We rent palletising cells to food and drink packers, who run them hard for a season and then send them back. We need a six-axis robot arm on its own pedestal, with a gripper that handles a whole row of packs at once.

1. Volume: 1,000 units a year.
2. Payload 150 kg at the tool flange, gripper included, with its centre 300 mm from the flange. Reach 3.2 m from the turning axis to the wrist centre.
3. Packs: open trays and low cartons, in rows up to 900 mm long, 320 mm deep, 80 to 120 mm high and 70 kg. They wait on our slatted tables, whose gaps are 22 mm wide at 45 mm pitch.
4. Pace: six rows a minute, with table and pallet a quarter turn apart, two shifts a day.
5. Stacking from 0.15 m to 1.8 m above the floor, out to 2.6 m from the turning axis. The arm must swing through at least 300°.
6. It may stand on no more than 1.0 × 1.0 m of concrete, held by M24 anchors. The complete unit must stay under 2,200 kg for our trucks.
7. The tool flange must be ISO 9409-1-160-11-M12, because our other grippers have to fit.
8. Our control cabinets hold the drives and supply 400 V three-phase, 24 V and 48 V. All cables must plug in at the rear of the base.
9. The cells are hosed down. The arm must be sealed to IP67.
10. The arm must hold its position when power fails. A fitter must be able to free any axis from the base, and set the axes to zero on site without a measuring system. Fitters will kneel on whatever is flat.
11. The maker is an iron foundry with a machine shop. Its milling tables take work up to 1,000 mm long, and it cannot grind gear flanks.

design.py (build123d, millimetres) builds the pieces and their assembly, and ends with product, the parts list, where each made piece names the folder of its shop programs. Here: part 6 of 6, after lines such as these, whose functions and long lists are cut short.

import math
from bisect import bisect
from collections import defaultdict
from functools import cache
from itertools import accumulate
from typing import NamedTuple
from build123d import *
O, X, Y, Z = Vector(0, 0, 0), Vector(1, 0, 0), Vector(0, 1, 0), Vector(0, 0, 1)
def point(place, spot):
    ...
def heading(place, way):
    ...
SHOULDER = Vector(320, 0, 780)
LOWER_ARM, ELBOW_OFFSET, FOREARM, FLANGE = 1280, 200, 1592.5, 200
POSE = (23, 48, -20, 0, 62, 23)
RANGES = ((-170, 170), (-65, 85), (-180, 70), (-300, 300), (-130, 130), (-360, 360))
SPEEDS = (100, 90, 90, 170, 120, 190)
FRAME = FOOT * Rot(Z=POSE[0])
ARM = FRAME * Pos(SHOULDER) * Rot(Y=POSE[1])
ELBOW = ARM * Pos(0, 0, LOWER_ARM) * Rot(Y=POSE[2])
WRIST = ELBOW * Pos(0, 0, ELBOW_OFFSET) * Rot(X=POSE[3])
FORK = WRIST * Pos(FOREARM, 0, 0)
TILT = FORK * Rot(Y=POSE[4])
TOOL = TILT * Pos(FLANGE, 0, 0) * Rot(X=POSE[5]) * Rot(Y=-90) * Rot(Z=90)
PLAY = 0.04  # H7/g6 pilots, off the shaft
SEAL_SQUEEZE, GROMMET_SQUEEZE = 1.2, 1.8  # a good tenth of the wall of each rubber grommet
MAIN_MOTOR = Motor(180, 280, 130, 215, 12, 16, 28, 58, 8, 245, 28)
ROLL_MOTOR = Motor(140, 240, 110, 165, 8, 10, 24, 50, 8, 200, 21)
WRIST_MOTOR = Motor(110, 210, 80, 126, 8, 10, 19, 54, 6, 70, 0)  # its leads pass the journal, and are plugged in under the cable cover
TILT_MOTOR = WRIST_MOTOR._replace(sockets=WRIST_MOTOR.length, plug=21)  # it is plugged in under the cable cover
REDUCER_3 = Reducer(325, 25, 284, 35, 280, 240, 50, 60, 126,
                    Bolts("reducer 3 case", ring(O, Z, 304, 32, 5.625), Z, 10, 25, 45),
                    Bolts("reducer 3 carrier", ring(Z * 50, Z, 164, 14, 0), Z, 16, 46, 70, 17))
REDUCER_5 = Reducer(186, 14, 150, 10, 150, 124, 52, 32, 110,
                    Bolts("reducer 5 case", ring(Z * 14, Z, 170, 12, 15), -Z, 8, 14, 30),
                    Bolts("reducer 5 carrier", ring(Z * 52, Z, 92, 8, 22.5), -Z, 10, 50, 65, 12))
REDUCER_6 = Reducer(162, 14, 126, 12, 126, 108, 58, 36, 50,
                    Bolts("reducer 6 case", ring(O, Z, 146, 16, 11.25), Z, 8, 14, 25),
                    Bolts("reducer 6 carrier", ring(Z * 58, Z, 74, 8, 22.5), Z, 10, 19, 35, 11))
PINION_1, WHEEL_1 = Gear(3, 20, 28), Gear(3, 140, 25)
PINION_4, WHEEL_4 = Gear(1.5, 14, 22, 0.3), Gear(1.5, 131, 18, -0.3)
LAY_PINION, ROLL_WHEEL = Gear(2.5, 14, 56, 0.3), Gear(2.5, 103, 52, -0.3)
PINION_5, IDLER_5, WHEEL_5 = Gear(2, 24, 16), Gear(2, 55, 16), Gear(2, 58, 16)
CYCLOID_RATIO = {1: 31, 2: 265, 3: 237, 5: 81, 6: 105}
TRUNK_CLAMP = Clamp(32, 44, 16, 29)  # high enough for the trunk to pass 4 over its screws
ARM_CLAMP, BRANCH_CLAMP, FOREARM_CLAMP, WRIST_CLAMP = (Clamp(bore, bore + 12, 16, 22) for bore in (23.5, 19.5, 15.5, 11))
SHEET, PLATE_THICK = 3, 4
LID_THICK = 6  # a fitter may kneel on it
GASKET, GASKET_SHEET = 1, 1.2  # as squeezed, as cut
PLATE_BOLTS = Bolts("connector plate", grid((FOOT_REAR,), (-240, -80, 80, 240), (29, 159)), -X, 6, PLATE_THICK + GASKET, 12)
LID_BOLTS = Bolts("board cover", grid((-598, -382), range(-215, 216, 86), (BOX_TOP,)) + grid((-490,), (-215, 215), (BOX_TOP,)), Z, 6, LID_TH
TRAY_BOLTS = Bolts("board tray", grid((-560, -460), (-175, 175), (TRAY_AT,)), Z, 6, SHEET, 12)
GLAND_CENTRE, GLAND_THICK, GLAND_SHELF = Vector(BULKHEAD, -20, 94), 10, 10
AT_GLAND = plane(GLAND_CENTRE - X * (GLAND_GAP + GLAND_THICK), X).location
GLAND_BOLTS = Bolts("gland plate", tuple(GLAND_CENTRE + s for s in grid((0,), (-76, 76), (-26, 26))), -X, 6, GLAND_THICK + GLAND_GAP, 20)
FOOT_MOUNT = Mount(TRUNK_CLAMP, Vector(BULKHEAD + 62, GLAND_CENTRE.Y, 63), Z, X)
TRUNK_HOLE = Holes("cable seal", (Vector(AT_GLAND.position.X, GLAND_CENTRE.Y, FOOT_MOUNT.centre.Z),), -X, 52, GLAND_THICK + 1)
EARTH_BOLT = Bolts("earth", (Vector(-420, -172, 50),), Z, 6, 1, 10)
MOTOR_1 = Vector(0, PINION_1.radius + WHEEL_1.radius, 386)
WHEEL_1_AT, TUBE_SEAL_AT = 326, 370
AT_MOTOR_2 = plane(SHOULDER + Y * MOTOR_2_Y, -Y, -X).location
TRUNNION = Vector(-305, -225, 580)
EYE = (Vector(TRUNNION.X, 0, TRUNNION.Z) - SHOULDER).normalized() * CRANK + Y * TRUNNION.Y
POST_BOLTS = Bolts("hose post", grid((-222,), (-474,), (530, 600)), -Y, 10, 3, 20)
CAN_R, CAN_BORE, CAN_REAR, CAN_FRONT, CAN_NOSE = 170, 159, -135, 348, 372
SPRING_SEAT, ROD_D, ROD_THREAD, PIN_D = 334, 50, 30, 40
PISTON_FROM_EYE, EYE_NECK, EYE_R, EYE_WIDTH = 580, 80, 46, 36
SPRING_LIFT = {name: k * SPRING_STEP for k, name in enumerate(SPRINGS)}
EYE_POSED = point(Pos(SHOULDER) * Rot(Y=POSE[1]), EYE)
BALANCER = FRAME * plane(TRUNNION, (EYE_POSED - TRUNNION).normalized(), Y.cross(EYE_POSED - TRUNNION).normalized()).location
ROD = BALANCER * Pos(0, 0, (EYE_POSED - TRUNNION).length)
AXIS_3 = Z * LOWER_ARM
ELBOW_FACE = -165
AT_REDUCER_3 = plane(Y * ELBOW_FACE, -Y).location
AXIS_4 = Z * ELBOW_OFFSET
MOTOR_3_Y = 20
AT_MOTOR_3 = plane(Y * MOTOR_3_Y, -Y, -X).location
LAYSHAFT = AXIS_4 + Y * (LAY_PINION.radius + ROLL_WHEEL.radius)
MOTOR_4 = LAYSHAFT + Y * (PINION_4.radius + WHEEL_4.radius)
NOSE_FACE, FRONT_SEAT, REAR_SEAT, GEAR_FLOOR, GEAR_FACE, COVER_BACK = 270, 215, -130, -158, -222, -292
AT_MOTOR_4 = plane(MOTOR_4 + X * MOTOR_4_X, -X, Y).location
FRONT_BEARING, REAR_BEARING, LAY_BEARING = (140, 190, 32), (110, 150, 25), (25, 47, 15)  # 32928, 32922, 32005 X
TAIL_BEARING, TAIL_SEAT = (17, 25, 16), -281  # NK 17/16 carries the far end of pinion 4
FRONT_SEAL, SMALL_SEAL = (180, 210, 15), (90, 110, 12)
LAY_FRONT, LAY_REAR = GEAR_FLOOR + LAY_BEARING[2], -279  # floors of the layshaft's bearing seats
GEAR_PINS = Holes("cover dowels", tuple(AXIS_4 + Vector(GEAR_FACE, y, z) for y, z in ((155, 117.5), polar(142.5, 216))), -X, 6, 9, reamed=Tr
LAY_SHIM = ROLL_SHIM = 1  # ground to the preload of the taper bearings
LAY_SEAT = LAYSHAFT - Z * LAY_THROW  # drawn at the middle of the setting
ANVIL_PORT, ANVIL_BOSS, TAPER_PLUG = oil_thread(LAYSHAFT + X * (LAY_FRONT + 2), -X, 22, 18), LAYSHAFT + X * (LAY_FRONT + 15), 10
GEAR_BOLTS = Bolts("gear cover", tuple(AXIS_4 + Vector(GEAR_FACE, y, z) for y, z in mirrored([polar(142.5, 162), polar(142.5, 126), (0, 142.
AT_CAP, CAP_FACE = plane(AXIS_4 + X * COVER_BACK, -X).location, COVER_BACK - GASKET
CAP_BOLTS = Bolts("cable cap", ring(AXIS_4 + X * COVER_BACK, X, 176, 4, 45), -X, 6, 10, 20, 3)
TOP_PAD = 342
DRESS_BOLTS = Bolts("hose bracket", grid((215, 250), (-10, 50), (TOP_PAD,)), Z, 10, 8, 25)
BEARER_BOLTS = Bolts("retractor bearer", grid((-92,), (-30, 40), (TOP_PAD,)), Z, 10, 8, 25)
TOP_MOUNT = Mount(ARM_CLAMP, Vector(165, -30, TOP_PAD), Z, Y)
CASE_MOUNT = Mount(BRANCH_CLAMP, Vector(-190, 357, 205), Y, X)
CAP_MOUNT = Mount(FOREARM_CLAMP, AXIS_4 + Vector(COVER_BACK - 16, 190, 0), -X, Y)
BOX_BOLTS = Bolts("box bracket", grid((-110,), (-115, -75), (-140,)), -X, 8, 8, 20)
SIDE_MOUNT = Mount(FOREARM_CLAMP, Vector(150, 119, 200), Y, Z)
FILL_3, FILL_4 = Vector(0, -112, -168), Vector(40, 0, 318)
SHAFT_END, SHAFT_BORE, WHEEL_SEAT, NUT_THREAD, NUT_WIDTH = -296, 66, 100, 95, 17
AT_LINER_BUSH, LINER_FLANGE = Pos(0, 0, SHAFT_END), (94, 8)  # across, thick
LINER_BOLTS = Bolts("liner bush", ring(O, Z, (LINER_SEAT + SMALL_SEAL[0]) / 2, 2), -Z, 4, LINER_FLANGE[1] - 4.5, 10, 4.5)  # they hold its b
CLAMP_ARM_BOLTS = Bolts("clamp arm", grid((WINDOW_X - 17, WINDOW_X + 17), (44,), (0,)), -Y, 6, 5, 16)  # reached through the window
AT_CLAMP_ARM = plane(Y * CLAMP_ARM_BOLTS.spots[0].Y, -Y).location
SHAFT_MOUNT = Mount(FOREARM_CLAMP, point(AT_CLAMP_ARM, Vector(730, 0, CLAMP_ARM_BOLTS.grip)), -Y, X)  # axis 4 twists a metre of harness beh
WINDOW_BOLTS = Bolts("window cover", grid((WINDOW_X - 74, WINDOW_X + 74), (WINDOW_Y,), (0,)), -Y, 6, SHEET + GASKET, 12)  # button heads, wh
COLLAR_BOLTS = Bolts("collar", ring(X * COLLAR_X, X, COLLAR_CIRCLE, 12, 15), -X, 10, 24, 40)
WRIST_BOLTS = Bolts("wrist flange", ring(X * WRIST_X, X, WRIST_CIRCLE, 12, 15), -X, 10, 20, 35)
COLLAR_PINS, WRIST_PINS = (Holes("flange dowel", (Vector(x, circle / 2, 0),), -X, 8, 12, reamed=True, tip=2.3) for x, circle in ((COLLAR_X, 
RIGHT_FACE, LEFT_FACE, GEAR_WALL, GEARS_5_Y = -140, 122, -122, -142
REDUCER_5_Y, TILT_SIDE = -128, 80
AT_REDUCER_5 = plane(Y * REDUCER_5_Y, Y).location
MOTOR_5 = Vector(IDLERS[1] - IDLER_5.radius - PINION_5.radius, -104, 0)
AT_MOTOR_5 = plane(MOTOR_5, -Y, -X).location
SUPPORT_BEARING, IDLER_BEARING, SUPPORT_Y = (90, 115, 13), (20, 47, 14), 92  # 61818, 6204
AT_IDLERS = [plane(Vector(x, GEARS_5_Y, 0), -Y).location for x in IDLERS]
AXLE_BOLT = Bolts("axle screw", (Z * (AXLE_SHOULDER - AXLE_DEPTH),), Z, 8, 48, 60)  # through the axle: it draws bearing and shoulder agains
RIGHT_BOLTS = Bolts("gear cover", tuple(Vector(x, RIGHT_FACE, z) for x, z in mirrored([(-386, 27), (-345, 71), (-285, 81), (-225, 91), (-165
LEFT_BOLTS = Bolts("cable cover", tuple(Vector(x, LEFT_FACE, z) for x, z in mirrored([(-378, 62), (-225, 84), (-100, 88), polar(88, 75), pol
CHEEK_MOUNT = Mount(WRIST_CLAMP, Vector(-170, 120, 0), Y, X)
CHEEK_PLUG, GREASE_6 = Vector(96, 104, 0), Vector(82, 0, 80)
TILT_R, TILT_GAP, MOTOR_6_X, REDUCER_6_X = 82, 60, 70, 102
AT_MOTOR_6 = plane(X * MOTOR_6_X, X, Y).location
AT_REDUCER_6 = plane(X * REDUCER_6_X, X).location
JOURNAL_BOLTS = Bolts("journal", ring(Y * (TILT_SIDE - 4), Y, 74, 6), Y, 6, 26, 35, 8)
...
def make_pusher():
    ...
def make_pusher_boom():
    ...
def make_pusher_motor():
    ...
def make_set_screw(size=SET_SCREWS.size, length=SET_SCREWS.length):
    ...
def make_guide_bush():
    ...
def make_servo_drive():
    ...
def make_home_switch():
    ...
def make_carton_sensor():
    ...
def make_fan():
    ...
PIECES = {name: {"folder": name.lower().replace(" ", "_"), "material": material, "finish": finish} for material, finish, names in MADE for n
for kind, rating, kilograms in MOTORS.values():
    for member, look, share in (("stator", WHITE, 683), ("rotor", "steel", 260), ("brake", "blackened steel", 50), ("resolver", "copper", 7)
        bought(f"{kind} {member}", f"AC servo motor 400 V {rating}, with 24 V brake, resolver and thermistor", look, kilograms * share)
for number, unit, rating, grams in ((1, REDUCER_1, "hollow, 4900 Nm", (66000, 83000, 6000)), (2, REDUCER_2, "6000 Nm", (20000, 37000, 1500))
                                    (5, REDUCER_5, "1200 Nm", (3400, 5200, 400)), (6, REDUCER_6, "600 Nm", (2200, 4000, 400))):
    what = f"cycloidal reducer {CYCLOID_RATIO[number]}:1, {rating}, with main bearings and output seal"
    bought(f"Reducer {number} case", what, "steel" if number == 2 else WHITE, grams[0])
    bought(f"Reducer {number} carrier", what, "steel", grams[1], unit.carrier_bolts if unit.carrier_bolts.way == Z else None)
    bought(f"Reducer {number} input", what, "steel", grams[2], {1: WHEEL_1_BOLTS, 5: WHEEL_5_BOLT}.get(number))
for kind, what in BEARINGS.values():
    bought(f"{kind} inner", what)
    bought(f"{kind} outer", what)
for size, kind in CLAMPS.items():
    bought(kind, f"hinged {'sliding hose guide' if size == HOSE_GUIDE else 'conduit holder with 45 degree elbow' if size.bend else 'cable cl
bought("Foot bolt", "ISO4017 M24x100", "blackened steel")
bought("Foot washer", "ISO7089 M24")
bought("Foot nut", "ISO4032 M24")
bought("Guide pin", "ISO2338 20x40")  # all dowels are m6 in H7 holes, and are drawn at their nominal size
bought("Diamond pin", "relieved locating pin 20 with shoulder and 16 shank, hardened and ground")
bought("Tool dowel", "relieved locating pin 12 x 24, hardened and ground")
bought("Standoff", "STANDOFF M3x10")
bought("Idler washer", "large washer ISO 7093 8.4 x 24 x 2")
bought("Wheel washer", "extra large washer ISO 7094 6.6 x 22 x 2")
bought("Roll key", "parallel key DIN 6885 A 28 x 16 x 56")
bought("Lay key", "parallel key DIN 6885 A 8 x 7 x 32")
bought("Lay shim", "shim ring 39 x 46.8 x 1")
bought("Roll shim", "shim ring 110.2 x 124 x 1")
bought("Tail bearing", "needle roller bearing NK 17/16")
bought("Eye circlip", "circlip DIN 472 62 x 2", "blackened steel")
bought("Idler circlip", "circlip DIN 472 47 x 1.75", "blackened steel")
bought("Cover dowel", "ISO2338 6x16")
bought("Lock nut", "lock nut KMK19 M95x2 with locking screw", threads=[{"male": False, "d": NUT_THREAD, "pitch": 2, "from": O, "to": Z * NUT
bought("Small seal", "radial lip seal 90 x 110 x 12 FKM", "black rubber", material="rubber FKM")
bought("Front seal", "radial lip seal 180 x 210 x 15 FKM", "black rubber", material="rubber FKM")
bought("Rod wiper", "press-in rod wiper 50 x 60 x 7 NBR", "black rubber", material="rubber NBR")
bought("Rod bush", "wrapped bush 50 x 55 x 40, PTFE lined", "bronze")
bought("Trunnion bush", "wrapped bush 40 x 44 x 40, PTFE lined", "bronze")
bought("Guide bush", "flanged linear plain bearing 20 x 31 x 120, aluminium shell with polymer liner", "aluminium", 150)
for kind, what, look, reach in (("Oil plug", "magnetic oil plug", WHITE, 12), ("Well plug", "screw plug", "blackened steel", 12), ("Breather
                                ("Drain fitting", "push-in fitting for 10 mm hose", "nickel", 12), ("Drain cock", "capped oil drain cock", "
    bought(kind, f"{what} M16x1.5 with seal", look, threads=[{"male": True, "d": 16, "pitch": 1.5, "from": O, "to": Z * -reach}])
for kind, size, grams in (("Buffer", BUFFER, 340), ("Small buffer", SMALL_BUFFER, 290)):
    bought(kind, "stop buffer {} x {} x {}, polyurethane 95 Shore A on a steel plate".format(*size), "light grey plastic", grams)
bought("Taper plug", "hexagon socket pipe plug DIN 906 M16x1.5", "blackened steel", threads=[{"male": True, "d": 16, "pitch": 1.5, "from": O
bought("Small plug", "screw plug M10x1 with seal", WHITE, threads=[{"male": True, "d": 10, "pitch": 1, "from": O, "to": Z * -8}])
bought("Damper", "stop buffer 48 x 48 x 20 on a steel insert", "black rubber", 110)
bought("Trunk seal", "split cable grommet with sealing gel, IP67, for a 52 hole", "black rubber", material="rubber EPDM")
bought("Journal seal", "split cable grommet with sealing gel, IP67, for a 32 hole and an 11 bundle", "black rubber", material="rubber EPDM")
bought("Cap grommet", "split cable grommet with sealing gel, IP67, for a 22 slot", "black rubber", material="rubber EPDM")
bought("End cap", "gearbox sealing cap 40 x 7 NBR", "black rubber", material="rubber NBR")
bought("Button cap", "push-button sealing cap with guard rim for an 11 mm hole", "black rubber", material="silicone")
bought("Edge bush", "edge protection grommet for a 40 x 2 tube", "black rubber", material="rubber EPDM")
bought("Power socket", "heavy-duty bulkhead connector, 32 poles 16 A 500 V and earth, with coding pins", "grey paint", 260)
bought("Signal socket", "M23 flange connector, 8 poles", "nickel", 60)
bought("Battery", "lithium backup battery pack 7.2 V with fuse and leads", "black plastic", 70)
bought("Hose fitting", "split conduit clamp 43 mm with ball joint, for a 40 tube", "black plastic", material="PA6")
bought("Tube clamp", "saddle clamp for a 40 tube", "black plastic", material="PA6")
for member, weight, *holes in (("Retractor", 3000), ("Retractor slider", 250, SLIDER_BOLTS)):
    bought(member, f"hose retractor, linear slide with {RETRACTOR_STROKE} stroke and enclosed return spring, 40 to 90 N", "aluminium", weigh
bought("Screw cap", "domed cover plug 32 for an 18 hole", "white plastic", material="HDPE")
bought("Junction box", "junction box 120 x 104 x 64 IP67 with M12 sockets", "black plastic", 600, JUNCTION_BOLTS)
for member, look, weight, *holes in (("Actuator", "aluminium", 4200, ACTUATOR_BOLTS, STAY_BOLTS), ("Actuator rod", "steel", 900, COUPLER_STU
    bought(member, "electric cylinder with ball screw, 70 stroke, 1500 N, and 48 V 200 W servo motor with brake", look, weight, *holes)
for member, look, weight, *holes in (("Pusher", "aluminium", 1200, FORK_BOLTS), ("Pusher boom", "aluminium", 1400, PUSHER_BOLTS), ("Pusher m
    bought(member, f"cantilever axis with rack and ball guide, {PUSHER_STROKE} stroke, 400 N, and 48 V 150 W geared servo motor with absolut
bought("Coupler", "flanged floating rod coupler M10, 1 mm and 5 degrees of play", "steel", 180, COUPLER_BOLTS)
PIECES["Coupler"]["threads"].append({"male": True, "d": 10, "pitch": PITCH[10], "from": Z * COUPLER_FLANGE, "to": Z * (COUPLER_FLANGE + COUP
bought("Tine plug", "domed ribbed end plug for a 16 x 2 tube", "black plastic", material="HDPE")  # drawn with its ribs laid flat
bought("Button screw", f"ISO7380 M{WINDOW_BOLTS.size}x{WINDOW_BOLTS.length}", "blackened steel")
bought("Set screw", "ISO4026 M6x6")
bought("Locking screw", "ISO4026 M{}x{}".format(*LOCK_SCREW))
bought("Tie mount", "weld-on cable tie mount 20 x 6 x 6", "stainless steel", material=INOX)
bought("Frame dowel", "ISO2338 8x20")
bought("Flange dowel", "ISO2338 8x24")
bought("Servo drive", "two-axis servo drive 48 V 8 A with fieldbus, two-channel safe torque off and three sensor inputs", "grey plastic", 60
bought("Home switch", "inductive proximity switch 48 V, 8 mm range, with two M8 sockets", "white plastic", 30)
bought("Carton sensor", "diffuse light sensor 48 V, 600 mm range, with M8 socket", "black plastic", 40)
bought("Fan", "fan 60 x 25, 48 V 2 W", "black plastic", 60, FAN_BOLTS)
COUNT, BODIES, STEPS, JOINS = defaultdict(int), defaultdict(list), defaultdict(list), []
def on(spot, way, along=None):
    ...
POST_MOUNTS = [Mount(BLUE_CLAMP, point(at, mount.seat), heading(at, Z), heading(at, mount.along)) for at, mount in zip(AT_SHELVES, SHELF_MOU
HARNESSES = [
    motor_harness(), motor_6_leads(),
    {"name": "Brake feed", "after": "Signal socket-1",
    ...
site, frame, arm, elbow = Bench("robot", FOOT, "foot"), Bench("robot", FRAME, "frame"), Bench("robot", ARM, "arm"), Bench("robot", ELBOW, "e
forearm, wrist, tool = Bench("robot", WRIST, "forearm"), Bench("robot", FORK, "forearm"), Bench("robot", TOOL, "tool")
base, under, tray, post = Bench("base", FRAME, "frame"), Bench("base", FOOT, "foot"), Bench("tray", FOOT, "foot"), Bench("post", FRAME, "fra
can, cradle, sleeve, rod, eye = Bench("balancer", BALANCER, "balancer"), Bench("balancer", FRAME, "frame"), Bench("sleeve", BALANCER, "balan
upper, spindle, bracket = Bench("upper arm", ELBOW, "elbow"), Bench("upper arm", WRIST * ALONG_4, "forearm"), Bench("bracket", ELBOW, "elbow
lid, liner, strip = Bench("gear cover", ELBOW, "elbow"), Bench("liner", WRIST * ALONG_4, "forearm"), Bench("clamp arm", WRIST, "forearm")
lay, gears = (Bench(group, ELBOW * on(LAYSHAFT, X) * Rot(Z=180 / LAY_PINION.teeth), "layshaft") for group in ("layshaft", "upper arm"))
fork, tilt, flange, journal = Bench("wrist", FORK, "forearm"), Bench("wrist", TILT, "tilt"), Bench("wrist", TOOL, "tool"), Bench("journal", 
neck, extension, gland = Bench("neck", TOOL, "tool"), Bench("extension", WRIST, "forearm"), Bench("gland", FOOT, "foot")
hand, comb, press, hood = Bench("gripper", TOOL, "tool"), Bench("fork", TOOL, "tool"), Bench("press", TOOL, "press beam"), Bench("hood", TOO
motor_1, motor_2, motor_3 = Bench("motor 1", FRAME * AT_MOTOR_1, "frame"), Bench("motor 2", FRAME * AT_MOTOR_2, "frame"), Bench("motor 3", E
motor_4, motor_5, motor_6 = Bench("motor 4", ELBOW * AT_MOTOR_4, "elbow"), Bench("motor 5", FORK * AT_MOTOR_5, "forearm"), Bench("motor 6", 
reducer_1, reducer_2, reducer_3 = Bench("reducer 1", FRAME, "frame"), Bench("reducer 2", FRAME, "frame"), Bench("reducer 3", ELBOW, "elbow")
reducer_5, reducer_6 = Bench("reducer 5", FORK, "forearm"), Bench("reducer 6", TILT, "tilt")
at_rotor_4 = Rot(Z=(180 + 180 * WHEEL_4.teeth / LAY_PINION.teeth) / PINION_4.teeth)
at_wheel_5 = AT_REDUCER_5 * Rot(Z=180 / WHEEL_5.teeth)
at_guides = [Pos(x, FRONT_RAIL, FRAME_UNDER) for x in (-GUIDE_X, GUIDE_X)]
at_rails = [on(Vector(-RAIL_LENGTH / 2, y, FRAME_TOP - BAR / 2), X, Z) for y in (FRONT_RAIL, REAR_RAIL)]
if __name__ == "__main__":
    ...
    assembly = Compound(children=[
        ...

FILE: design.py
        *upper.take(lay, -X, 150).inner(REAR_BEARING, on(AXIS_4 + X * REAR_SEAT, -X), -X, 160, body="forearm", join=("press", "Forearm shaft")),  # Rear bearing inner
        *upper.outer(REAR_BEARING, on(AXIS_4 + X * REAR_SEAT, -X), join=("press", "Elbow housing")),  # Rear bearing outer
        *spindle.put("Roll shim", make_ring(110.2, 124, ROLL_SHIM), Pos(0, 0, WHEEL_SHOULDER), -Z, 150),  # Roll shim
        *[key for seat in SHAFT_KEYS for key in spindle.put("Roll key", make_key(SHAFT_KEYS[0], 16), on(seat.floor, seat.way), path=[heading(spindle.link, seat.way * 12 - Z * back) for back in (0, 150)])],  # Roll key
        *spindle.put("Roll wheel", make_roll_wheel(), Location(), -Z, 150, ("press", "Forearm shaft")),  # Roll wheel
        *spindle.put("Lock nut", make_lock_nut(), Pos(0, 0, NUT_FACE - NUT_WIDTH), -Z, 90),  # Lock nut
        *gears.put("Lay wheel", make_lay_wheel(), Location(), -Z, 60, ("press", "Layshaft")),  # Lay wheel
        *gears.inner(LAY_BEARING, Pos(0, 0, LAY_REAR), -Z, join=("press", "Layshaft")),  # Lay bearing inner
        *upper.put("Taper plug", make_taper_plug(), on(ANVIL_BOSS, X), X, 420),  # Taper plug
        *upper.put("Cover dowel", make_ring(0, 6, 16, -0.6), [on(s + X * GEAR_PINS.depth, -X) for s in GEAR_PINS.spots], -X, 90, ("press", "Elbow housing")),  # Cover dowel
        *lid.put("Elbow cover", make_elbow_cover()),  # Elbow cover
        *lid.put("Lay sleeve", make_lay_sleeve(), on(LAY_SEAT + X * (LAY_REAR - LAY_SHIM), X, Z), X, 70, ("press", "Elbow cover")),  # Lay sleeve
        *lid.put("Lay shim", make_ring(39, 46.8, LAY_SHIM), on(LAYSHAFT + X * (LAY_REAR - LAY_SHIM), X), X, 70),  # Lay shim
        *lid.put("Lay bearing outer", make_outer_ring(*LAY_BEARING), on(LAYSHAFT + X * LAY_REAR, X), X, 70, ("press", "Lay sleeve")),  # Lay bearing outer
        *lid.put("Tail bearing", make_ring(TAIL_BEARING[0] + PLAY, *TAIL_BEARING[1:], -0.3), on(MOTOR_4 + X * TAIL_SEAT, X), X, 70, ("press", "Elbow cover")),  # Tail bearing
        *upper.take(lid, -X, 100).screws(GEAR_BOLTS),  # Screw M6x30
        *upper.put("Small seal", make_lip_seal(*SMALL_SEAL), on(AXIS_4 + X * (COVER_BACK + SMALL_SEAL[2]), -X), -X, 30, ("press", "Elbow cover")),  # Small seal
        *liner.put("Liner bush", make_liner_bush(), AT_LINER_BUSH, join=("press", "Forearm shaft")),  # Liner bush
        *liner.put("Liner", make_liner(), Location(), Z, 30, ("glue", "Liner bush")),  # Liner
        *spindle.take(liner, -Z, 640).screws(LINER_BOLTS, AT_LINER_BUSH),  # Screw M4x10
        *motor_4.put("Roll stator", make_stator(ROLL_MOTOR)),  # Roll stator
        *motor_4.put("Roll rotor", make_rotor(ROLL_MOTOR), at_rotor_4, body="rotor 4", along=True),  # Roll rotor
        *motor_4.put("Roll brake", make_brake(ROLL_MOTOR), along=True),  # Roll brake
        *motor_4.put("Roll resolver", make_resolver(ROLL_MOTOR), along=True),  # Roll resolver
        *motor_4.o_ring(ROLL_MOTOR.pilot, Location(), -1),  # O ring 112
        *motor_4.put("Pinion 4", make_pinion_4(), at_rotor_4, Z, 60, ("press", "Roll rotor"), "rotor 4"),  # Pinion 4
        *upper.take(motor_4, X, 450).screws(ROLL_MOTOR.bolts, AT_MOTOR_4),  # Screw M8x20
        *upper.put("Oil plug", make_oil_plug(), [on(FILL_3, -Z), on(FILL_4, Z)], Z, 30, apart=True),  # Oil plug
        *upper.clamps(TOP_MOUNT),  # Arm clamp
        *upper.clamps(CASE_MOUNT),  # Branch clamp
        *upper.clamps(CAP_MOUNT, SIDE_MOUNT),  # Forearm clamp
        *upper.clamp_screws(TOP_MOUNT, CASE_MOUNT, SIDE_MOUNT, CAP_MOUNT),  # Screw M6x12
        # axis 3
        *reducer_3.put("Reducer 3 case", make_case(REDUCER_3), AT_REDUCER_3),  # Reducer 3 case
        *reducer_3.put("Reducer 3 carrier", make_carrier(REDUCER_3), Rot(Y=-POSE[2]) * AT_REDUCER_3, body="arm", along=True),  # Reducer 3 carrier
        *reducer_3.o_ring(REDUCER_3.spigot_d, AT_REDUCER_3, 1),  # O ring 286
        *reducer_3.face_ring(REDUCER_3, AT_REDUCER_3, "arm"),  # O ring 128
        *upper.take(reducer_3, -Y, 200).screws(REDUCER_3.case_bolts, AT_REDUCER_3),  # Screw M10x45
        *arm.take(upper, Y, 250).screws(REDUCER_3.carrier_bolts, Pos(AXIS_3) * AT_REDUCER_3),  # Screw M16x70
        *motor_3.put("Main stator", make_stator(MAIN_MOTOR)),  # Main stator
        *motor_3.put("Main rotor", make_rotor(MAIN_MOTOR), body="rotor 3", along=True),  # Main rotor
        *motor_3.put("Main brake", make_brake(MAIN_MOTOR), along=True),  # Main brake
        *motor_3.put("Main resolver", make_resolver(MAIN_MOTOR), along=True),  # Main resolver
        *motor_3.o_ring(MAIN_MOTOR.pilot, Location(), -1),  # O ring 132
        *motor_3.put("Reducer 3 input", make_input_gear(REDUCER_3, MAIN_MOTOR, MOTOR_3_Y - ELBOW_FACE), Location(), Z, 60, ("press", "Main rotor"), "rotor 3"),  # Reducer 3 input
        *elbow.take(motor_3, Y, 330).screws(MAIN_MOTOR.bolts, AT_MOTOR_3),  # Screw M12x35
        *extension.put("Forearm extension", make_forearm_extension(), ALONG_4),  # Forearm extension
        *extension.put("Flange dowel", make_ring(0, 8, 24, -0.8), [on(s + X * COLLAR_PINS.depth, -X) for s in COLLAR_PINS.spots], -X, 30, ("press", "Forearm extension")),  # Flange dowel
        *forearm.take(extension, X, 60).screws(COLLAR_BOLTS, apart=True),  # Screw M10x40
        # axis 5
        *fork.put("Wrist fork", make_wrist_fork()),  # Wrist fork
        *fork.put("Flange dowel", make_ring(0, 8, 24, -0.8), [on(s + X * (WRIST_PINS.depth - FOREARM), -X) for s in WRIST_PINS.spots], -X, 30, ("press", "Wrist fork")),  # Flange dowel
        *fork.put("Tilt housing", make_tilt_housing(), Rot(Y=POSE[4]), X, 250, body="tilt"),  # Tilt housing
        *reducer_5.put("Reducer 5 case", make_case(REDUCER_5), AT_REDUCER_5),  # Reducer 5 case
        *reducer_5.put("Reducer 5 carrier", make_carrier(REDUCER_5), Rot(Y=POSE[4]) * AT_REDUCER_5, body="tilt", along=True),  # Reducer 5 carrier
        *reducer_5.put("Reducer 5 input", make_input_shaft(), at_wheel_5, body="input 5", along=True),  # Reducer 5 input
        *reducer_5.o_ring(REDUCER_5.spigot_d, AT_REDUCER_5 * Pos(0, 0, REDUCER_5.flange), -1),  # O ring 152
        *reducer_5.face_ring(REDUCER_5, AT_REDUCER_5, "tilt"),  # O ring 112
        *fork.take(reducer_5, -Y, 100).screws(REDUCER_5.case_bolts, AT_REDUCER_5),  # Screw M8x30
        *tilt.screws(REDUCER_5.carrier_bolts, AT_REDUCER_5),  # Screw M10x65
        *journal.put("Wrist journal", make_wrist_journal(), on(O, Y)),  # Wrist journal
        *journal.inner(SUPPORT_BEARING, on(Y * SUPPORT_Y, Y), -Y, join=("press", "Wrist journal")),  # Support bearing inner
        *journal.outer(SUPPORT_BEARING, on(Y * SUPPORT_Y, Y), body="forearm"),  # Support bearing outer
        *tilt.take(journal, Y, 100).screws(JOURNAL_BOLTS),  # Screw M6x35
        *fork.put("Wheel 5", make_wheel_5(), at_wheel_5, -Y, 40, body="input 5"),  # Wheel 5
        *fork.put("Wheel washer", make_ring(6.6, 22, 2), at_wheel_5 * on(Z * -30, -Z), -Y, body="input 5"),  # Wheel washer
        *fork.screws(WHEEL_5_BOLT, at_wheel_5, "input 5"),  # Screw M6x16
        *fork.put("Idler axle", make_idler_axle(), AT_IDLERS, -Y, 50, ("press", "Wrist fork")),  # Idler axle
        *fork.put("Idler", make_idler(), AT_IDLERS[0], -Y, 40, body="idler 1"),  # Idler
        *fork.inner(IDLER_BEARING, AT_IDLERS[0] * Pos(0, 0, 2), -Y, join=("press", "Idler axle-1")),  # Idler bearing inner
        *fork.outer(IDLER_BEARING, AT_IDLERS[0] * Pos(0, 0, 2), body="idler 1", join=("press", "Idler")),  # Idler bearing outer
        *fork.put("Idler", make_idler(), AT_IDLERS[1], -Y, 40, body="idler 2"),  # Idler
        *fork.inner(IDLER_BEARING, AT_IDLERS[1] * Pos(0, 0, 2), -Y, join=("press", "Idler axle-2")),  # Idler bearing inner
        *fork.outer(IDLER_BEARING, AT_IDLERS[1] * Pos(0, 0, 2), body="idler 2", join=("press", "Idler")),  # Idler bearing outer
        *[clip for k, at in enumerate(AT_IDLERS, 1) for clip in fork.put("Idler circlip", make_circlip(*IDLER_CIRCLIP), at * Pos(IDLER_GROOVE.floor), -Y, 20, ("snap", f"Idler-{k}"), f"idler {k}")],  # Idler circlip
        *fork.put("Idler washer", make_ring(8.4, 24, 2), [at * Pos(0, 0, IDLER_5.width) for at in AT_IDLERS], -Y),  # Idler washer
        *fork.screws(AXLE_BOLT, AT_IDLERS[0]),  # Screw M8x60
        *fork.screws(AXLE_BOLT, AT_IDLERS[1]),  # Screw M8x60
        *motor_5.put("Tilt stator", make_stator(TILT_MOTOR)),  # Tilt stator
        *motor_5.put("Tilt rotor", make_rotor(TILT_MOTOR), body="rotor 5", along=True),  # Tilt rotor
        *motor_5.put("Tilt brake", make_brake(TILT_MOTOR), along=True),  # Tilt brake
        *motor_5.put("Tilt resolver", make_resolver(TILT_MOTOR), along=True),  # Tilt resolver
        *motor_5.o_ring(TILT_MOTOR.pilot, Location(), -1),  # O ring 82
        *motor_5.put("Pinion 5", make_pinion_5(), Location(), Z, 40, ("press", "Tilt rotor"), "rotor 5"),  # Pinion 5
        *fork.take(motor_5, Y, 300).screws(TILT_MOTOR.bolts, AT_MOTOR_5),  # Screw M8x20
        *fork.put("Gear cover gasket", make_gear_cover_gasket(), on(Y * RIGHT_FACE, -Y), -Y),  # Gear cover gasket
        *fork.put("Wrist gear cover", make_wrist_gear_cover(), Pos(0, -GASKET, 0), -Y),  # Wrist gear cover
        *fork.screws(RIGHT_BOLTS, Pos(0, -GASKET, 0), clear=30),  # Screw M8x20
        *fork.put("Oil plug", make_oil_plug(), on(FILL_5 - Y * GASKET, -Y), -Y),  # Oil plug
        *fork.put("Small plug", make_small_plug(), on(CHEEK_PLUG, X), X, 20),  # Small plug
        *fork.clamps(CHEEK_MOUNT),  # Wrist clamp
        *fork.clamp_screws(CHEEK_MOUNT),  # Screw M6x12
        # axis 6
        *reducer_6.put("Reducer 6 case", make_case(REDUCER_6), AT_REDUCER_6),  # Reducer 6 case
        *reducer_6.put("Reducer 6 carrier", make_carrier(REDUCER_6), Rot(X=POSE[5]) * AT_REDUCER_6, body="tool", along=True),  # Reducer 6 carrier
        *reducer_6.o_ring(REDUCER_6.spigot_d, AT_REDUCER_6, 1),  # O ring 128
        *reducer_6.face_ring(REDUCER_6, AT_REDUCER_6, "tool"),  # O ring 52
        *tilt.take(reducer_6, X, 80).screws(REDUCER_6.case_bolts, AT_REDUCER_6),  # Screw M8x25
        *motor_6.put("Wrist stator", make_stator(WRIST_MOTOR)),  # Wrist stator
        *motor_6.put("Wrist rotor", make_rotor(WRIST_MOTOR), body="rotor 6", along=True),  # Wrist rotor
        *motor_6.put("Wrist brake", make_brake(WRIST_MOTOR), along=True),  # Wrist brake
        *motor_6.put("Wrist resolver", make_resolver(WRIST_MOTOR), along=True),  # Wrist resolver
        *motor_6.o_ring(WRIST_MOTOR.pilot, Location(), -1),  # O ring 82
        *motor_6.put("Reducer 6 input", make_input_gear(REDUCER_6, WRIST_MOTOR, REDUCER_6_X - MOTOR_6_X), Location(), Z, 60, ("press", "Wrist rotor"), "rotor 6"),  # Reducer 6 input
        *tilt.take(motor_6, -X, 300).screws(WRIST_MOTOR.bolts, AT_MOTOR_6),  # Screw M8x20
        *tilt.put("Journal seal", make_cable_seal(JOURNAL_HOLE, WRIST_CLAMP.bore, SEAL_SQUEEZE), on(JOURNAL_HOLE.spots[0], Y), Y, 60, ("press", "Wrist journal")),  # Journal seal
        *tilt.put("Small plug", make_small_plug(), Pos(GREASE_6), Z, 20),  # Small plug
        *flange.put("Turning disc", make_turning_disc(), Location(), -Z),  # Turning disc
        *flange.screws(REDUCER_6.carrier_bolts, AT_CARRIER_6),  # Screw M10x35
        *flange.put("End cap", make_ring(0, 40.3, 7, -0.5), Pos(0, 0, 9), -Z, 30, ("press", "Turning disc")),  # End cap
        *forearm.take(fork, X, 60).screws(WRIST_BOLTS, apart=True),  # Screw M10x35
        # hose package
        *post.put("Hose post", make_hose_post(), Pos(POST_FOOT) * Rot(Z=90)),  # Hose post
        *post.put("Upper shelf", make_upper_shelf(), AT_SHELVES[0], Z, 60, ("weld", "Hose post")),  # Upper shelf
        *post.put("Lower shelf", make_lower_shelf(), AT_SHELVES[1], X, 60, ("weld", "Hose post")),  # Lower shelf
        *frame.take(post, -Y, 100).screws(POST_BOLTS, clear=POST),  # Screw M10x20
        *frame.clamps(*POST_MOUNTS),  # Hose clamp
        *frame.clamp_screws(*POST_MOUNTS),  # Screw M8x16
        *bracket.put("Hose bracket", make_hose_bracket(), Pos(0, 0, TOP_PAD)),  # Hose bracket
        *bracket.put("Cross tube", make_cross_tube(), AT_CROSS_TUBE, -Z, 60, ("weld", "Hose bracket")),  # Cross tube
        *bracket.put("Tube clamp", make_tube_clamp(), AT_TUBE_CLAMP, -Z),  # Tube clamp
        *bracket.screws(TUBE_CLAMP_BOLTS, AT_TUBE_CLAMP),  # Screw M6x50
        *bracket.put("Hose fitting", make_hose_fitting(), AT_CROSS_TUBE, -Y, 40, ("clamp", "Cross tube")),  # Hose fitting
        *bracket.put("Edge bush", make_edge_bush(), AT_CROSS_TUBE * Pos(0, 0, CROSS_TUBE_LENGTH), Y, 30, ("glue", "Cross tube")),  # Edge bush
        *elbow.take(bracket, Z, 100).screws(DRESS_BOLTS),  # Screw M10x25
        *elbow.clamps(*GUIDE_MOUNTS),  # Hose guide
        *elbow.clamp_screws(*GUIDE_MOUNTS),  # Screw M8x16
        *elbow.put("Retractor bearer", make_retractor_bearer(), Pos(0, 0, TOP_PAD), Z),  # Retractor bearer
        *elbow.screws(BEARER_BOLTS),  # Screw M10x25
        *elbow.put("Retractor", make_retractor(), AT_RETRACTOR, Z, 160),  # Retractor
        *elbow.put("Retractor slider", make_retractor_slider(), AT_RETRACTOR, body="slider", along=True),  # Retractor slider
        *[screw for bolts in RETRACTOR_BOLTS for screw in elbow.screws(bolts, AT_RETRACTOR, clear=40)],  # Screw M6x16
        *elbow._replace(body="slider").clamps(SLIDER_MOUNT),  # Slider clamp
        *elbow._replace(body="slider").clamp_screws(SLIDER_MOUNT),  # Screw M8x16
        *elbow.clamps(ANCHOR_MOUNT),  # Large hose clamp
        *elbow.clamp_screws(ANCHOR_MOUNT),  # Screw M8x16
        *elbow.put("Box bracket", make_box_bracket(), AT_BOX_BRACKET, -X),  # Box bracket
        *elbow.screws(BOX_BOLTS),  # Screw M8x20
        *elbow.put("Junction box", make_junction_box(), AT_JUNCTION_BOX, X),  # Junction box
        *elbow.screws(JUNCTION_BOLTS, AT_JUNCTION_BOX),  # Screw M6x16
        # the harnesses go in, with the gland plate and the clamp arm latched on them; the clamp arm is drawn through the liner
        *gland.put("Gland plate", make_gland_plate(), AT_GLAND),  # Gland plate
        *gland.put("Gland shelf", make_gland_shelf(), Pos(0, 0, FOOT_MOUNT.seat.Z - GLAND_SHELF), X, 30, ("weld", "Gland plate")),  # Gland shelf
        *gland.put("Gland gasket", make_gland_gasket(), AT_GLAND * Pos(0, 0, GLAND_THICK), X, 100),  # Gland gasket
        *gland.clamps(FOOT_MOUNT),  # Trunk clamp
        *gland.clamp_screws(FOOT_MOUNT),  # Screw M6x12
        *gland.put("Trunk seal", make_cable_seal(TRUNK_HOLE, TRUNK_CLAMP.bore, SEAL_SQUEEZE), on(TRUNK_HOLE.spots[0], -X), -X, 30, ("press", "Gland plate")),  # Trunk seal
        *site.take(gland, -X, 380).screws(GLAND_BOLTS, clear=280),  # Screw M6x20
        *strip.put("Clamp arm", make_clamp_arm(), AT_CLAMP_ARM),  # Clamp arm
        *strip.clamps(SHAFT_MOUNT),  # Forearm clamp
        *strip.clamp_screws(SHAFT_MOUNT),  # Screw M6x12
        *forearm.take(strip, -X, 1100, Y * -SHAFT_MOUNT.clamp.height).screws(CLAMP_ARM_BOLTS, clear=140),  # Screw M6x16
        # electrics and covers
        *tray.put("Board tray", make_board_tray(), AT_TRAY),  # Board tray
        *tray.put("Standoff", make_ring(3, 4.2, STANDOFF), [AT_MEASURING_BOARD * Pos(s - Z * STANDOFF) for s in board_bolts(MEASURING_BOARD).spots], -Z, 20, ("press", "Board tray")),  # Standoff
        *tray.put("Measuring board", make_measuring_board(), AT_MEASURING_BOARD, Z),  # Measuring board
        *tray.screws(board_bolts(MEASURING_BOARD), AT_MEASURING_BOARD),  # Screw M3x6
        *tray.put("Board post", make_board_post(), [AT_BRAKE_BOARD * Pos(s) for s in BOARD_POST_BOLTS.spots], Z),  # Board post
        *tray.screws(BOARD_POST_BOLTS, AT_BRAKE_BOARD),  # Screw M3x8
        *tray.put("Brake board", make_brake_board(), AT_BRAKE_BOARD, Z),  # Brake board
        *tray.screws(board_bolts(BRAKE_BOARD), AT_BRAKE_BOARD),  # Screw M3x6
        *tray.put("Battery", make_battery(), AT_BATTERY, Z),  # Battery
        *tray.screws(BATTERY_BOLTS, AT_BATTERY),  # Screw M3x6
        *site.take(tray, Z, 160).screws(TRAY_BOLTS),  # Screw M6x12
        *site.screws(EARTH_BOLT, clear=150),  # Screw M6x10
        *site.put("Plate gasket", make_plate_gasket(), AT_PLATE * Pos(0, 0, -GASKET), -X),  # Plate gasket
        *site.put("Connector plate", make_connector_plate(), AT_PLATE, -X),  # Connector plate
        *site.screws(PLATE_BOLTS),  # Screw M6x12
        *site.put("Power socket", make_power_socket(), [AT_POWER_SOCKET, AT_USER_SOCKET], -X),  # Power socket
        *site.screws(POWER_SOCKET_BOLTS, AT_POWER_SOCKET),  # Screw M4x8
        *site.screws(POWER_SOCKET_BOLTS, AT_USER_SOCKET),  # Screw M4x8
        *site.put("Signal socket", make_signal_socket(), AT_SIGNAL_SOCKET, -X),  # Signal socket
        *site.screws(SIGNAL_SOCKET_BOLTS, AT_SIGNAL_SOCKET),  # Screw M4x8
        *site.put("Cover gasket", make_cover_gasket(), AT_LID * Pos(0, 0, -GASKET), Z, 30),  # Cover gasket
        *site.put("Board cover", make_board_cover(), AT_LID, Z, 30),  # Board cover
        *site.screws(LID_BOLTS),  # Screw M6x16
        *site.put("Button cap", make_button_cap(), [AT_LID * Pos(s - Z * LID_THICK) for s in BUTTON_HOLES.spots], Z, 20, ("snap", "Board cover")),  # Button cap
        *site.put("Button guard", make_button_guard(), AT_LID * AT_GUARD, Z, 20),  # Button guard
        *site.screws(GUARD_BOLTS, AT_LID * AT_GUARD),  # Screw M4x16
        *elbow.put("Cap gasket", make_cap_gasket(), AT_CAP, -X, 20),  # Cap gasket
        *elbow.put("Cap grommet", make_cap_grommet(), Pos(AXIS_4), -X),  # Cap grommet
        *elbow.put("Cable cap", make_cable_cap(), Location(), -X),  # Cable cap
        *elbow.screws(CAP_BOLTS, clear=70),  # Screw M6x20
        *forearm.put("Window gasket", make_window_gasket(), AT_WINDOW * Pos(0, 0, -GASKET), -Y),  # Window gasket
        *forearm.put("Window cover", make_window_cover(), AT_WINDOW, -Y),  # Window cover
        *forearm.put("Button screw", make_button_screw(WINDOW_BOLTS.size, WINDOW_BOLTS.length), [on(s, -Y) for s in WINDOW_BOLTS.clear.spots], -Y, WINDOW_BOLTS.length + 2),  # Button screw
        *wrist.put("Cable cover gasket", make_cable_cover_gasket(), on(Y * LEFT_FACE, Y), Y),  # Cable cover gasket
        *wrist.put("Wrist cable cover", make_wrist_cable_cover(), Pos(0, GASKET, 0), Y),  # Wrist cable cover
        *wrist.screws(LEFT_BOLTS, Pos(0, GASKET, 0)),  # Screw M6x16
        # gripper
        *neck.put("Adapter", make_adapter()),  # Adapter
        *neck.put("Neck", make_neck(), Location(), -Z, 60, ("weld", "Adapter")),  # Neck

        *neck.put("Neck plate", make_neck_plate(), Pos(0, 0, FRAME_TOP), -Z, 60, ("weld", "Neck")),  # Neck plate
        *neck.put("Tool dowel", make_tool_dowel(), Pos(TOOL_DOWEL - Z * ADAPTER_THICK), Z, 30, ("press", "Adapter")),  # Tool dowel
        *neck.put("Frame dowel", make_ring(0, 8, 20, -0.8), [on(s + Z * NECK_PLATE, -Z) for s in FRAME_DOWELS.spots], -Z, 30, ("press", "Neck plate")),  # Frame dowel
        *tool.take(neck, -Z, 60).screws(TOOL_BOLTS, clear=60),  # Screw M12x30
        *hand.put("Rail", make_rail(), at_rails[0]),  # Rail
        *hand.put("Centre tie", make_centre_tie(), AT_CENTRE_TIES, Z, 60, ("weld", "Rail")),  # Centre tie
        *hand.put("Rail", make_rail(), at_rails[1], Z, 60, ("weld", "Centre tie-1", "Centre tie-2")),  # Rail
        *hand.put("Screw sleeve", make_screw_sleeve(), [on(s, -Z) for s in FRAME_BOLTS.spots], -Z),  # Screw sleeve
        *hand.put("Side plate", make_side_plate(), AT_SIDES[0] * on(O, X), -X, 60, ("weld", "Rail-1", "Rail-2")),  # Side plate
        *hand.put("Side plate", make_side_plate(), AT_SIDES[1] * on(X * -SIDE_THICK, X), X, 60, ("weld", "Rail-1", "Rail-2")),  # Side plate
        *hand.put("Leg foot", make_leg_foot(), AT_LEG_FEET, -Z),  # Leg foot
        *hand.put("Frame web", make_frame_web(), on(Y * (FRAME_BACK + WEB_THICK), -Y), Y, 60, ("weld", "Rail-2", "Side plate-1", "Side plate-2", "Leg foot-1", "Leg foot-2")),  # Frame web
        *hand.put("Sensor bracket", make_sensor_bracket(), AT_SENSOR * Pos(0, 0, -PLATE_THICK), X, 60, ("weld", "Side plate-2")),  # Sensor bracket
        *hand.put("Guide tube", make_guide_tube(), at_guides, -Z, 60, ("weld", "Rail-1")),  # Guide tube
        *hand.put("Actuator plate", make_actuator_plate(), AT_ACTUATOR, -Z, 60, ("weld", "Rail-1")),  # Actuator plate
        *hand.put("Rail strap", make_rail_strap(), [Pos(x, FRONT_RAIL - BAR / 2, FRAME_TOP) * Rot(Z=90) for x in STRAPS], Z, 70, ("weld", "Rail-1")),  # Rail strap
        *hand.put("Outrigger", make_outrigger(), AT_OUTRIGGER, -Y, 60, ("weld", "Rail-1")),  # Outrigger
        *hand.put("Outrigger stay", make_outrigger_stay(), AT_STAY, -Y, 100, ("weld", "Outrigger", "Actuator plate")),  # Outrigger stay
        *hand.put("Back plate", make_back_plate(), AT_CONTROL_BOX * Pos(0, 0, -BACK_THICK), -X, 60, ("weld", "Side plate-1")),  # Back plate
        *hand.put("Tie mount", make_tie_mount(), AT_TIE_MOUNTS[0], Z, 20, ("weld", "Rail-1")),  # Tie mount
        *hand.put("Tie mount", make_tie_mount(), AT_TIE_MOUNTS[1], Z, 20, ("weld", "Rail-2")),  # Tie mount
        *hand.put("Tie mount", make_tie_mount(), AT_TIE_MOUNTS[2], Y, 20, ("weld", "Frame web")),  # Tie mount
        *hand.put("Tie mount", make_tie_mount(), AT_TIE_MOUNTS[3], -X, 20, ("weld", "Side plate-1")),  # Tie mount
        *hand.put("Carton sensor", make_carton_sensor(), AT_SENSOR, -Y, 30),  # Carton sensor
        *hand.screws(SENSOR_BOLTS, AT_SENSOR),  # Screw M4x20
        *hand.put("Guide bush", make_guide_bush(), [at * Pos(0, 0, -GUIDE_LENGTH) for at in at_guides], -Z, 140),  # Guide bush
        *hand.put("Actuator", make_actuator(), AT_ACTUATOR, -Z, 600),  # Actuator
        *hand.put("Actuator rod", make_actuator_rod(), AT_ACTUATOR, body="press beam", along=True),  # Actuator rod
        *hand.put("Actuator motor", make_actuator_motor(), AT_ACTUATOR, along=True),  # Actuator motor
        *hand.screws(ACTUATOR_BOLTS, AT_ACTUATOR, apart=True, clear=50),  # Screw M8x20
        *hand.screws(STAY_BOLTS, AT_ACTUATOR, clear=80),  # Screw M4x10
        *hand.put("Coupler", make_coupler(), AT_COUPLER, -Z, 200, body="press beam"),  # Coupler
        *press.put("Press beam", make_press_beam(), AT_PRESS_BEAM),  # Press beam
        *press.put("Guide rod", make_guide_rod(), [Pos(s) for s in GUIDE_ROD_ENDS], Z, 70, ("press", "Press beam")),  # Guide rod
        *press.put("Upright plate", make_upright_plate(), AT_UPRIGHT, Z),  # Upright plate
        *press.screws(UPRIGHT_BOLTS, AT_UPRIGHT),  # Screw M4x8
        *press.put("Home switch", make_home_switch(), AT_SWITCHES, Z, 240),  # Home switch
        *[screw for at in AT_SWITCHES for screw in press.screws(SWITCH_BOLT, at)],  # Screw M4x45
        *hand.take(press, -Z, 400).screws(COUPLER_BOLTS, AT_COUPLER, "press beam"),  # Screw M5x10
        *hand.put("Pad", make_pad(), [at * Pos(0, 0, -PAD_THICK) for at in AT_PADS], -Y, 300, body="press beam"),  # Pad
        *[screw for at in AT_PADS for screw in hand.screws(PAD_BOLTS, at, "press beam")],  # Screw M4x12
        *hand.put("Pad foam", make_pad_foam(), [at * Pos(0, 0, -PAD_THICK - FOAM_THICK) for at in AT_PADS], -Z, 30, body="press beam"),  # Pad foam
        *hand.put("Pad foam", make_pad_foam(), [at * Pos(0, 0, -PAD_THICK - 2 * FOAM_THICK) for at in AT_PADS], -Z, 30, body="press beam"),  # Pad foam
        *comb.put("Fork beam", make_fork_beam(), AT_FORK_BEAM),  # Fork beam
        *comb.put("Tine", make_tine(), [on(s, -Y) for s in TINE_ENDS], -Y, 70),  # Tine
        *[cap for k, s in enumerate(TINE_ENDS, 1) for way, end in ((Y, s), (-Y, s - Y * TINE_LENGTH)) for cap in comb.put("Tine plug", make_tine_plug(), on(end, way), way, 20, ("press", f"Tine-{k}"))],  # Tine plug
        *comb.put("Set screw", make_set_screw(), [Pos(s + Z * (SET_SCREWS.length - TINE_COVER)) for s in SET_SCREWS.spots], Z, 10),  # Set screw
        *comb.put("Pusher", make_pusher(), AT_PUSHER, Z),  # Pusher
        *comb.put("Pusher boom", make_pusher_boom(), AT_PUSHER, body="pusher", along=True),  # Pusher boom
        *comb.put("Pusher motor", make_pusher_motor(), AT_PUSHER, along=True),  # Pusher motor
        *comb.screws(FORK_BOLTS, AT_PUSHER),  # Screw M8x30
        *comb.put("Pusher bar", make_pusher_bar(), AT_PUSHER * AT_PUSHER_BAR, Z, body="pusher"),  # Pusher bar
        *comb.screws(PUSHER_BOLTS, AT_PUSHER, "pusher", clear=20),  # Screw M6x10
        *hand.take(comb, -Z, 200).screws(FORK_BOLTS, AT_LEG_FEET[0]),  # Screw M8x30
        *hand.screws(FORK_BOLTS, AT_LEG_FEET[1]),  # Screw M8x30
        *hand.put("Servo drive", make_servo_drive(), AT_CONTROL_BOX, -X),  # Servo drive
        *hand.screws(MODULE_BOLTS, AT_CONTROL_BOX),  # Screw M4x8
        *hand.clamps(HAND_MOUNT),  # Hose end
        *hand.clamp_screws(HAND_MOUNT),  # Screw M8x16
        *tool.take(hand, -Z, 60).screws(FRAME_BOLTS, path=[heading(TOOL, move) for move in (Z * -190, X * 54, Y * -320)]),  # Screw M10x65
        *hood.put("Hood", make_hood()),  # Hood
        *hood.put("Hood front", make_hood_front(), on(Y * (-HOOD_WIDTH / 2), -Y), -Y, 30, ("weld", "Hood")),  # Hood front
        *hood.put("Hood rear", make_hood_rear(), on(Y * (HOOD_WIDTH / 2 + THIN_SHEET), -Y), Y, 30, ("weld", "Hood")),  # Hood rear
        *hood.put("Fan", make_fan(), AT_FAN, -Z, 120),  # Fan
        *hood.put("Fan guard", make_fan_guard(), AT_FAN * Pos(0, 0, -2 * THIN_SHEET), -Y, 30),  # Fan guard
        *hood.screws(FAN_BOLTS, AT_FAN),  # Screw M4x10
        *tool.take(hood, heading(AT_CONTROL_BOX, Z), 100).screws(HOOD_BOLTS, AT_CONTROL_BOX),  # Screw M4x5
    ])

    JOINS += [["Column half-1", "Column half-2", "weld"], *([f"Gusset-{k + 1}", f"Column half-{half}", "weld"] for k, half in enumerate((2, 2, 2, 1, 1, 1, 1, 2))),
              *([f"Corner rib-{k + 1}", other, "weld"] for k, half in enumerate((2, 1, 1, 2)) for other in (f"Column half-{half}", "Top plate-1")),
              *([f"{a}-{k}", f"{b}-{k}", how] for a, b, how in (("Trunnion bush", "Trunnion bracket", "press"), ("Guide bush", "Guide tube", "press"), ("Leg foot", "Side plate", "weld")) for k in (1, 2)),
              *([f"Screw sleeve-{k + 1}", f"Centre tie-{k // 2 + 1}", "weld"] for k in range(4)),
              *([f"Pad foam-{k + 1}", f"Pad-{k + 1}", "glue"] for k in range(PADS)), *([f"Pad foam-{k + 1 + PADS}", f"Pad foam-{k + 1}", "glue"] for k in range(PADS))]
    PIECES["Balancer rod"]["threads"] = [{"male": True, "d": ROD_THREAD, "pitch": 2, "from": Z * a, "to": Z * b} for a, b in ((ROD_END - PISTON_HUB, ROD_END - RUN_OUT), (RUN_OUT - 2 - EYE_NECK, EYE_STUD - EYE_NECK))]
    PIECES["Piston"]["threads"] = [{"male": False, "d": ROD_THREAD, "pitch": 2, "from": Z * (ROD_END - PISTON_HUB), "to": Z * (ROD_END - 8)}]
    PIECES["Rod eye"]["threads"] = [{"male": False, "d": ROD_THREAD, "pitch": 2, "from": Z * (RUN_OUT - EYE_NECK), "to": Z * (EYE_STUD + 4 - EYE_NECK)}]

    def hinge(name, parent, child, link, spot, way, **more):
        return {"name": name, "type": "hinge", "on": parent, "moves": child, "at": point(link, spot), "axis": heading(link, way), **more}

    def mesh(follows, drive, wheel, pinion, *between):
        return {"follows": follows, "drive": drive, "ratio": -wheel.teeth / pinion.teeth, "between": between}

    def cycloid(follows, axis, sense=1):
        return {"follows": follows, "drive": f"axis {axis}", "ratio": sense * CYCLOID_RATIO[axis], "between": [f"Reducer {axis} input-1", f"Reducer {axis} carrier-1"], "unit": True}

    links = ["foot", "frame", "arm", "elbow", "forearm", "tilt", "tool"]
    axes = [(FRAME, Z), (ARM, Y), (ELBOW, Y), (WRIST, X), (TILT, Y), (TOOL, -Z)]
    rod_out = [(point(Pos(SHOULDER) * Rot(Y=angle), EYE) - TRUNNION).length - (EYE_POSED - TRUNNION).length for angle in (0, RANGES[1][1])]
    # motor, copy, rated and peak torque at the joint
    ratings = [("Main", 1, 4800, 12000), ("Main", 2, 5850, 15000), ("Main", 3, 5200, 9000), ("Roll", 1, 1150, 2500), ("Tilt", 1, 1160, 2500), ("Wrist", 1, 600, 1400)]

    product = {
        "name": "Six-axis palletising robot, 150 kg at 3.2 m, with pedestal and fork gripper",
        "yearly": 1000,
        "pieces": PIECES,
        "bodies": dict(BODIES),
        "joins": JOINS,
        "joints": [
            # the wrist reaches the ends of its ranges with the retractor drawn out
            *(hinge(f"axis {k + 1}", links[k], links[k + 1], link, O, way, range=[end - POSE[k] for end in RANGES[k]], **({"after": {"retractor": RETRACTOR_STROKE}} if k > 2 else {})) for k, (link, way) in enumerate(axes)),
            hinge("centre gear", "frame", "centre gear", FRAME, Z * WHEEL_1_AT, Z), hinge("rotor 1", "frame", "rotor 1", FRAME, MOTOR_1, Z),
            hinge("rotor 2", "frame", "rotor 2", FRAME, AT_MOTOR_2.position, Y), hinge("rotor 3", "elbow", "rotor 3", ELBOW, AT_MOTOR_3.position, Y),
            hinge("layshaft", "elbow", "layshaft", ELBOW, LAYSHAFT + X * GEAR_FACE, X), hinge("rotor 4", "elbow", "rotor 4", ELBOW, AT_MOTOR_4.position, X),
            hinge("input 5", "forearm", "input 5", FORK, Y * REDUCER_5_Y, Y), hinge("rotor 5", "forearm", "rotor 5", FORK, MOTOR_5, Y),
            *(hinge(f"idler {k + 1}", "forearm", f"idler {k + 1}", FORK, at.position, Y) for k, at in enumerate(AT_IDLERS)),
            hinge("rotor 6", "tilt", "rotor 6", TILT, O, X),
            hinge("balancer swing", "frame", "balancer", FRAME, TRUNNION, Y),
            {"name": "balancer rod", "type": "slide", "on": "balancer", "moves": "rod", "at": point(BALANCER, Z * CAN_NOSE), "axis": heading(BALANCER, Z), "range": [rod_out[0] - 1, rod_out[1] + 1]},
            {"name": "retractor", "type": "slide", "on": "elbow", "moves": "slider", "at": point(ELBOW, SLIDER_MOUNT.seat), "axis": heading(ELBOW, X), "range": [0, RETRACTOR_STROKE],
             "holds_by": ["Retractor slider-1", "Retractor-1"]},  # the unit's own spring holds the slider on its rear stop until the hose pulls
            {"name": "clamp", "type": "slide", "on": "tool", "moves": "press beam", "at": point(TOOL, GUIDE_ROD_ENDS[1]), "axis": heading(TOOL, Z), "range": PRESS_TRAVEL},
            {"name": "pusher", "type": "slide", "on": "tool", "moves": "pusher", "at": point(TOOL * AT_PUSHER, Z * BOOM_Z), "axis": heading(TOOL, -Y), "range": [0, PUSHER_STROKE]}],
        "stops": [*({"joint": "clamp", "at": end, "between": ["Actuator rod-1", "Actuator-1"]} for end in PRESS_TRAVEL),
                  *({"joint": "pusher", "at": end, "between": ["Pusher boom-1", "Pusher-1"]} for end in (0, PUSHER_STROKE)),
                  *({"joint": "retractor", "at": end, "between": ["Retractor slider-1", "Retractor-1"]} for end in (0, RETRACTOR_STROKE))],
        "loops": [{"between": ["rod", "arm"], "at": point(ARM, EYE), "axis": heading(ARM, Y)}],
        "couples": [
            cycloid("centre gear", 1, -1), mesh("rotor 1", "centre gear", WHEEL_1, PINION_1, "Pinion 1-1", "Centre wheel-1"), cycloid("rotor 2", 2), cycloid("rotor 3", 3, -1),
            mesh("layshaft", "axis 4", ROLL_WHEEL, LAY_PINION, "Layshaft-1", "Roll wheel-1"), mesh("rotor 4", "layshaft", WHEEL_4, PINION_4, "Pinion 4-1", "Lay wheel-1"),
            cycloid("input 5", 5), mesh("idler 1", "input 5", WHEEL_5, IDLER_5, "Idler-1", "Wheel 5-1"), mesh("idler 2", "idler 1", IDLER_5, IDLER_5, "Idler-2", "Idler-1"),
            mesh("rotor 5", "idler 2", IDLER_5, PINION_5, "Pinion 5-1", "Idler-2"), cycloid("rotor 6", 6)],
        "springs": [{"copy": f"{name}-1", "from": ["balancer", point(BALANCER, Z * (SPRING_SEAT + lift))], "to": ["rod", point(ROD, Z * (lift - PISTON_FROM_EYE))]} for name, lift in SPRING_LIFT.items()],
        "drives": [*({"joint": f"axis {k + 1}", "by": [f"{kind} stator-{n}", f"{kind} rotor-{n}"], "rated": rated, "peak": peak, "speed": SPEEDS[k], "brake": True} for k, (kind, n, rated, peak) in enumerate(ratings)),
                   {"joint": "clamp", "by": ["Actuator-1", "Actuator rod-1"], "rated": 1500, "peak": 3000, "speed": 100, "brake": True},
                   {"joint": "pusher", "by": ["Pusher-1", "Pusher boom-1"], "rated": 400, "peak": 800, "speed": 300}],
        "tools": [{"on": "Turning disc-1", "at": point(TOOL, Z * -300), "payload_kg": 150}],  # the 150 kg take in the gripper, which leaves 79 kg for cartons
        "carries": [{"on": [f"Tine-{k + 1}" for k in range(TINES)], "newtons": 850}],
        # the elbow's cover carries bearings, so it is reamed with its housing and stays with it
        "tolerances": {"together": [["Elbow housing", "Elbow cover"]]},
        "harnesses": HARNESSES,
        "order": STEPS["robot"],
        "show": [{"move": {"clamp": 55}, "seconds": 0.5},
                 {"move": {"clamp": 0}, "seconds": 0.5},
                 {"move": {"axis 2": -35, "axis 3": 10, "axis 5": 25}, "seconds": 1},
                 {"move": {"axis 1": -110, "axis 6": -90, "retractor": 150}, "seconds": 1.5},
                 {"move": {"axis 2": -5, "axis 3": 25, "axis 5": -20}, "seconds": 1},
                 {"move": {"clamp": 60}, "seconds": 0.5},
                 {"move": {"pusher": PUSHER_STROKE}, "seconds": 1.3},
                 {"move": {"axis 2": -20, "axis 4": 15, "pusher": 200}, "seconds": 0.6},
                 {"move": {"axis 1": 0, "axis 2": 0, "axis 3": 0, "axis 4": 0, "axis 5": 0, "axis 6": 0, "clamp": 0, "pusher": 0, "retractor": 0}, "seconds": 1.5}],
        "stands": False,
        "mounted": ["Floor plate-1"],
        # 1,280 kg of arm; 460 kg of pedestal and 75 kg of gripper and hose package are estimates
        "spec": {"grams": 1815000, "volts": 400, "watts": 3000, "mates": [["Turning disc-1", "PCD 160"]]},
    }
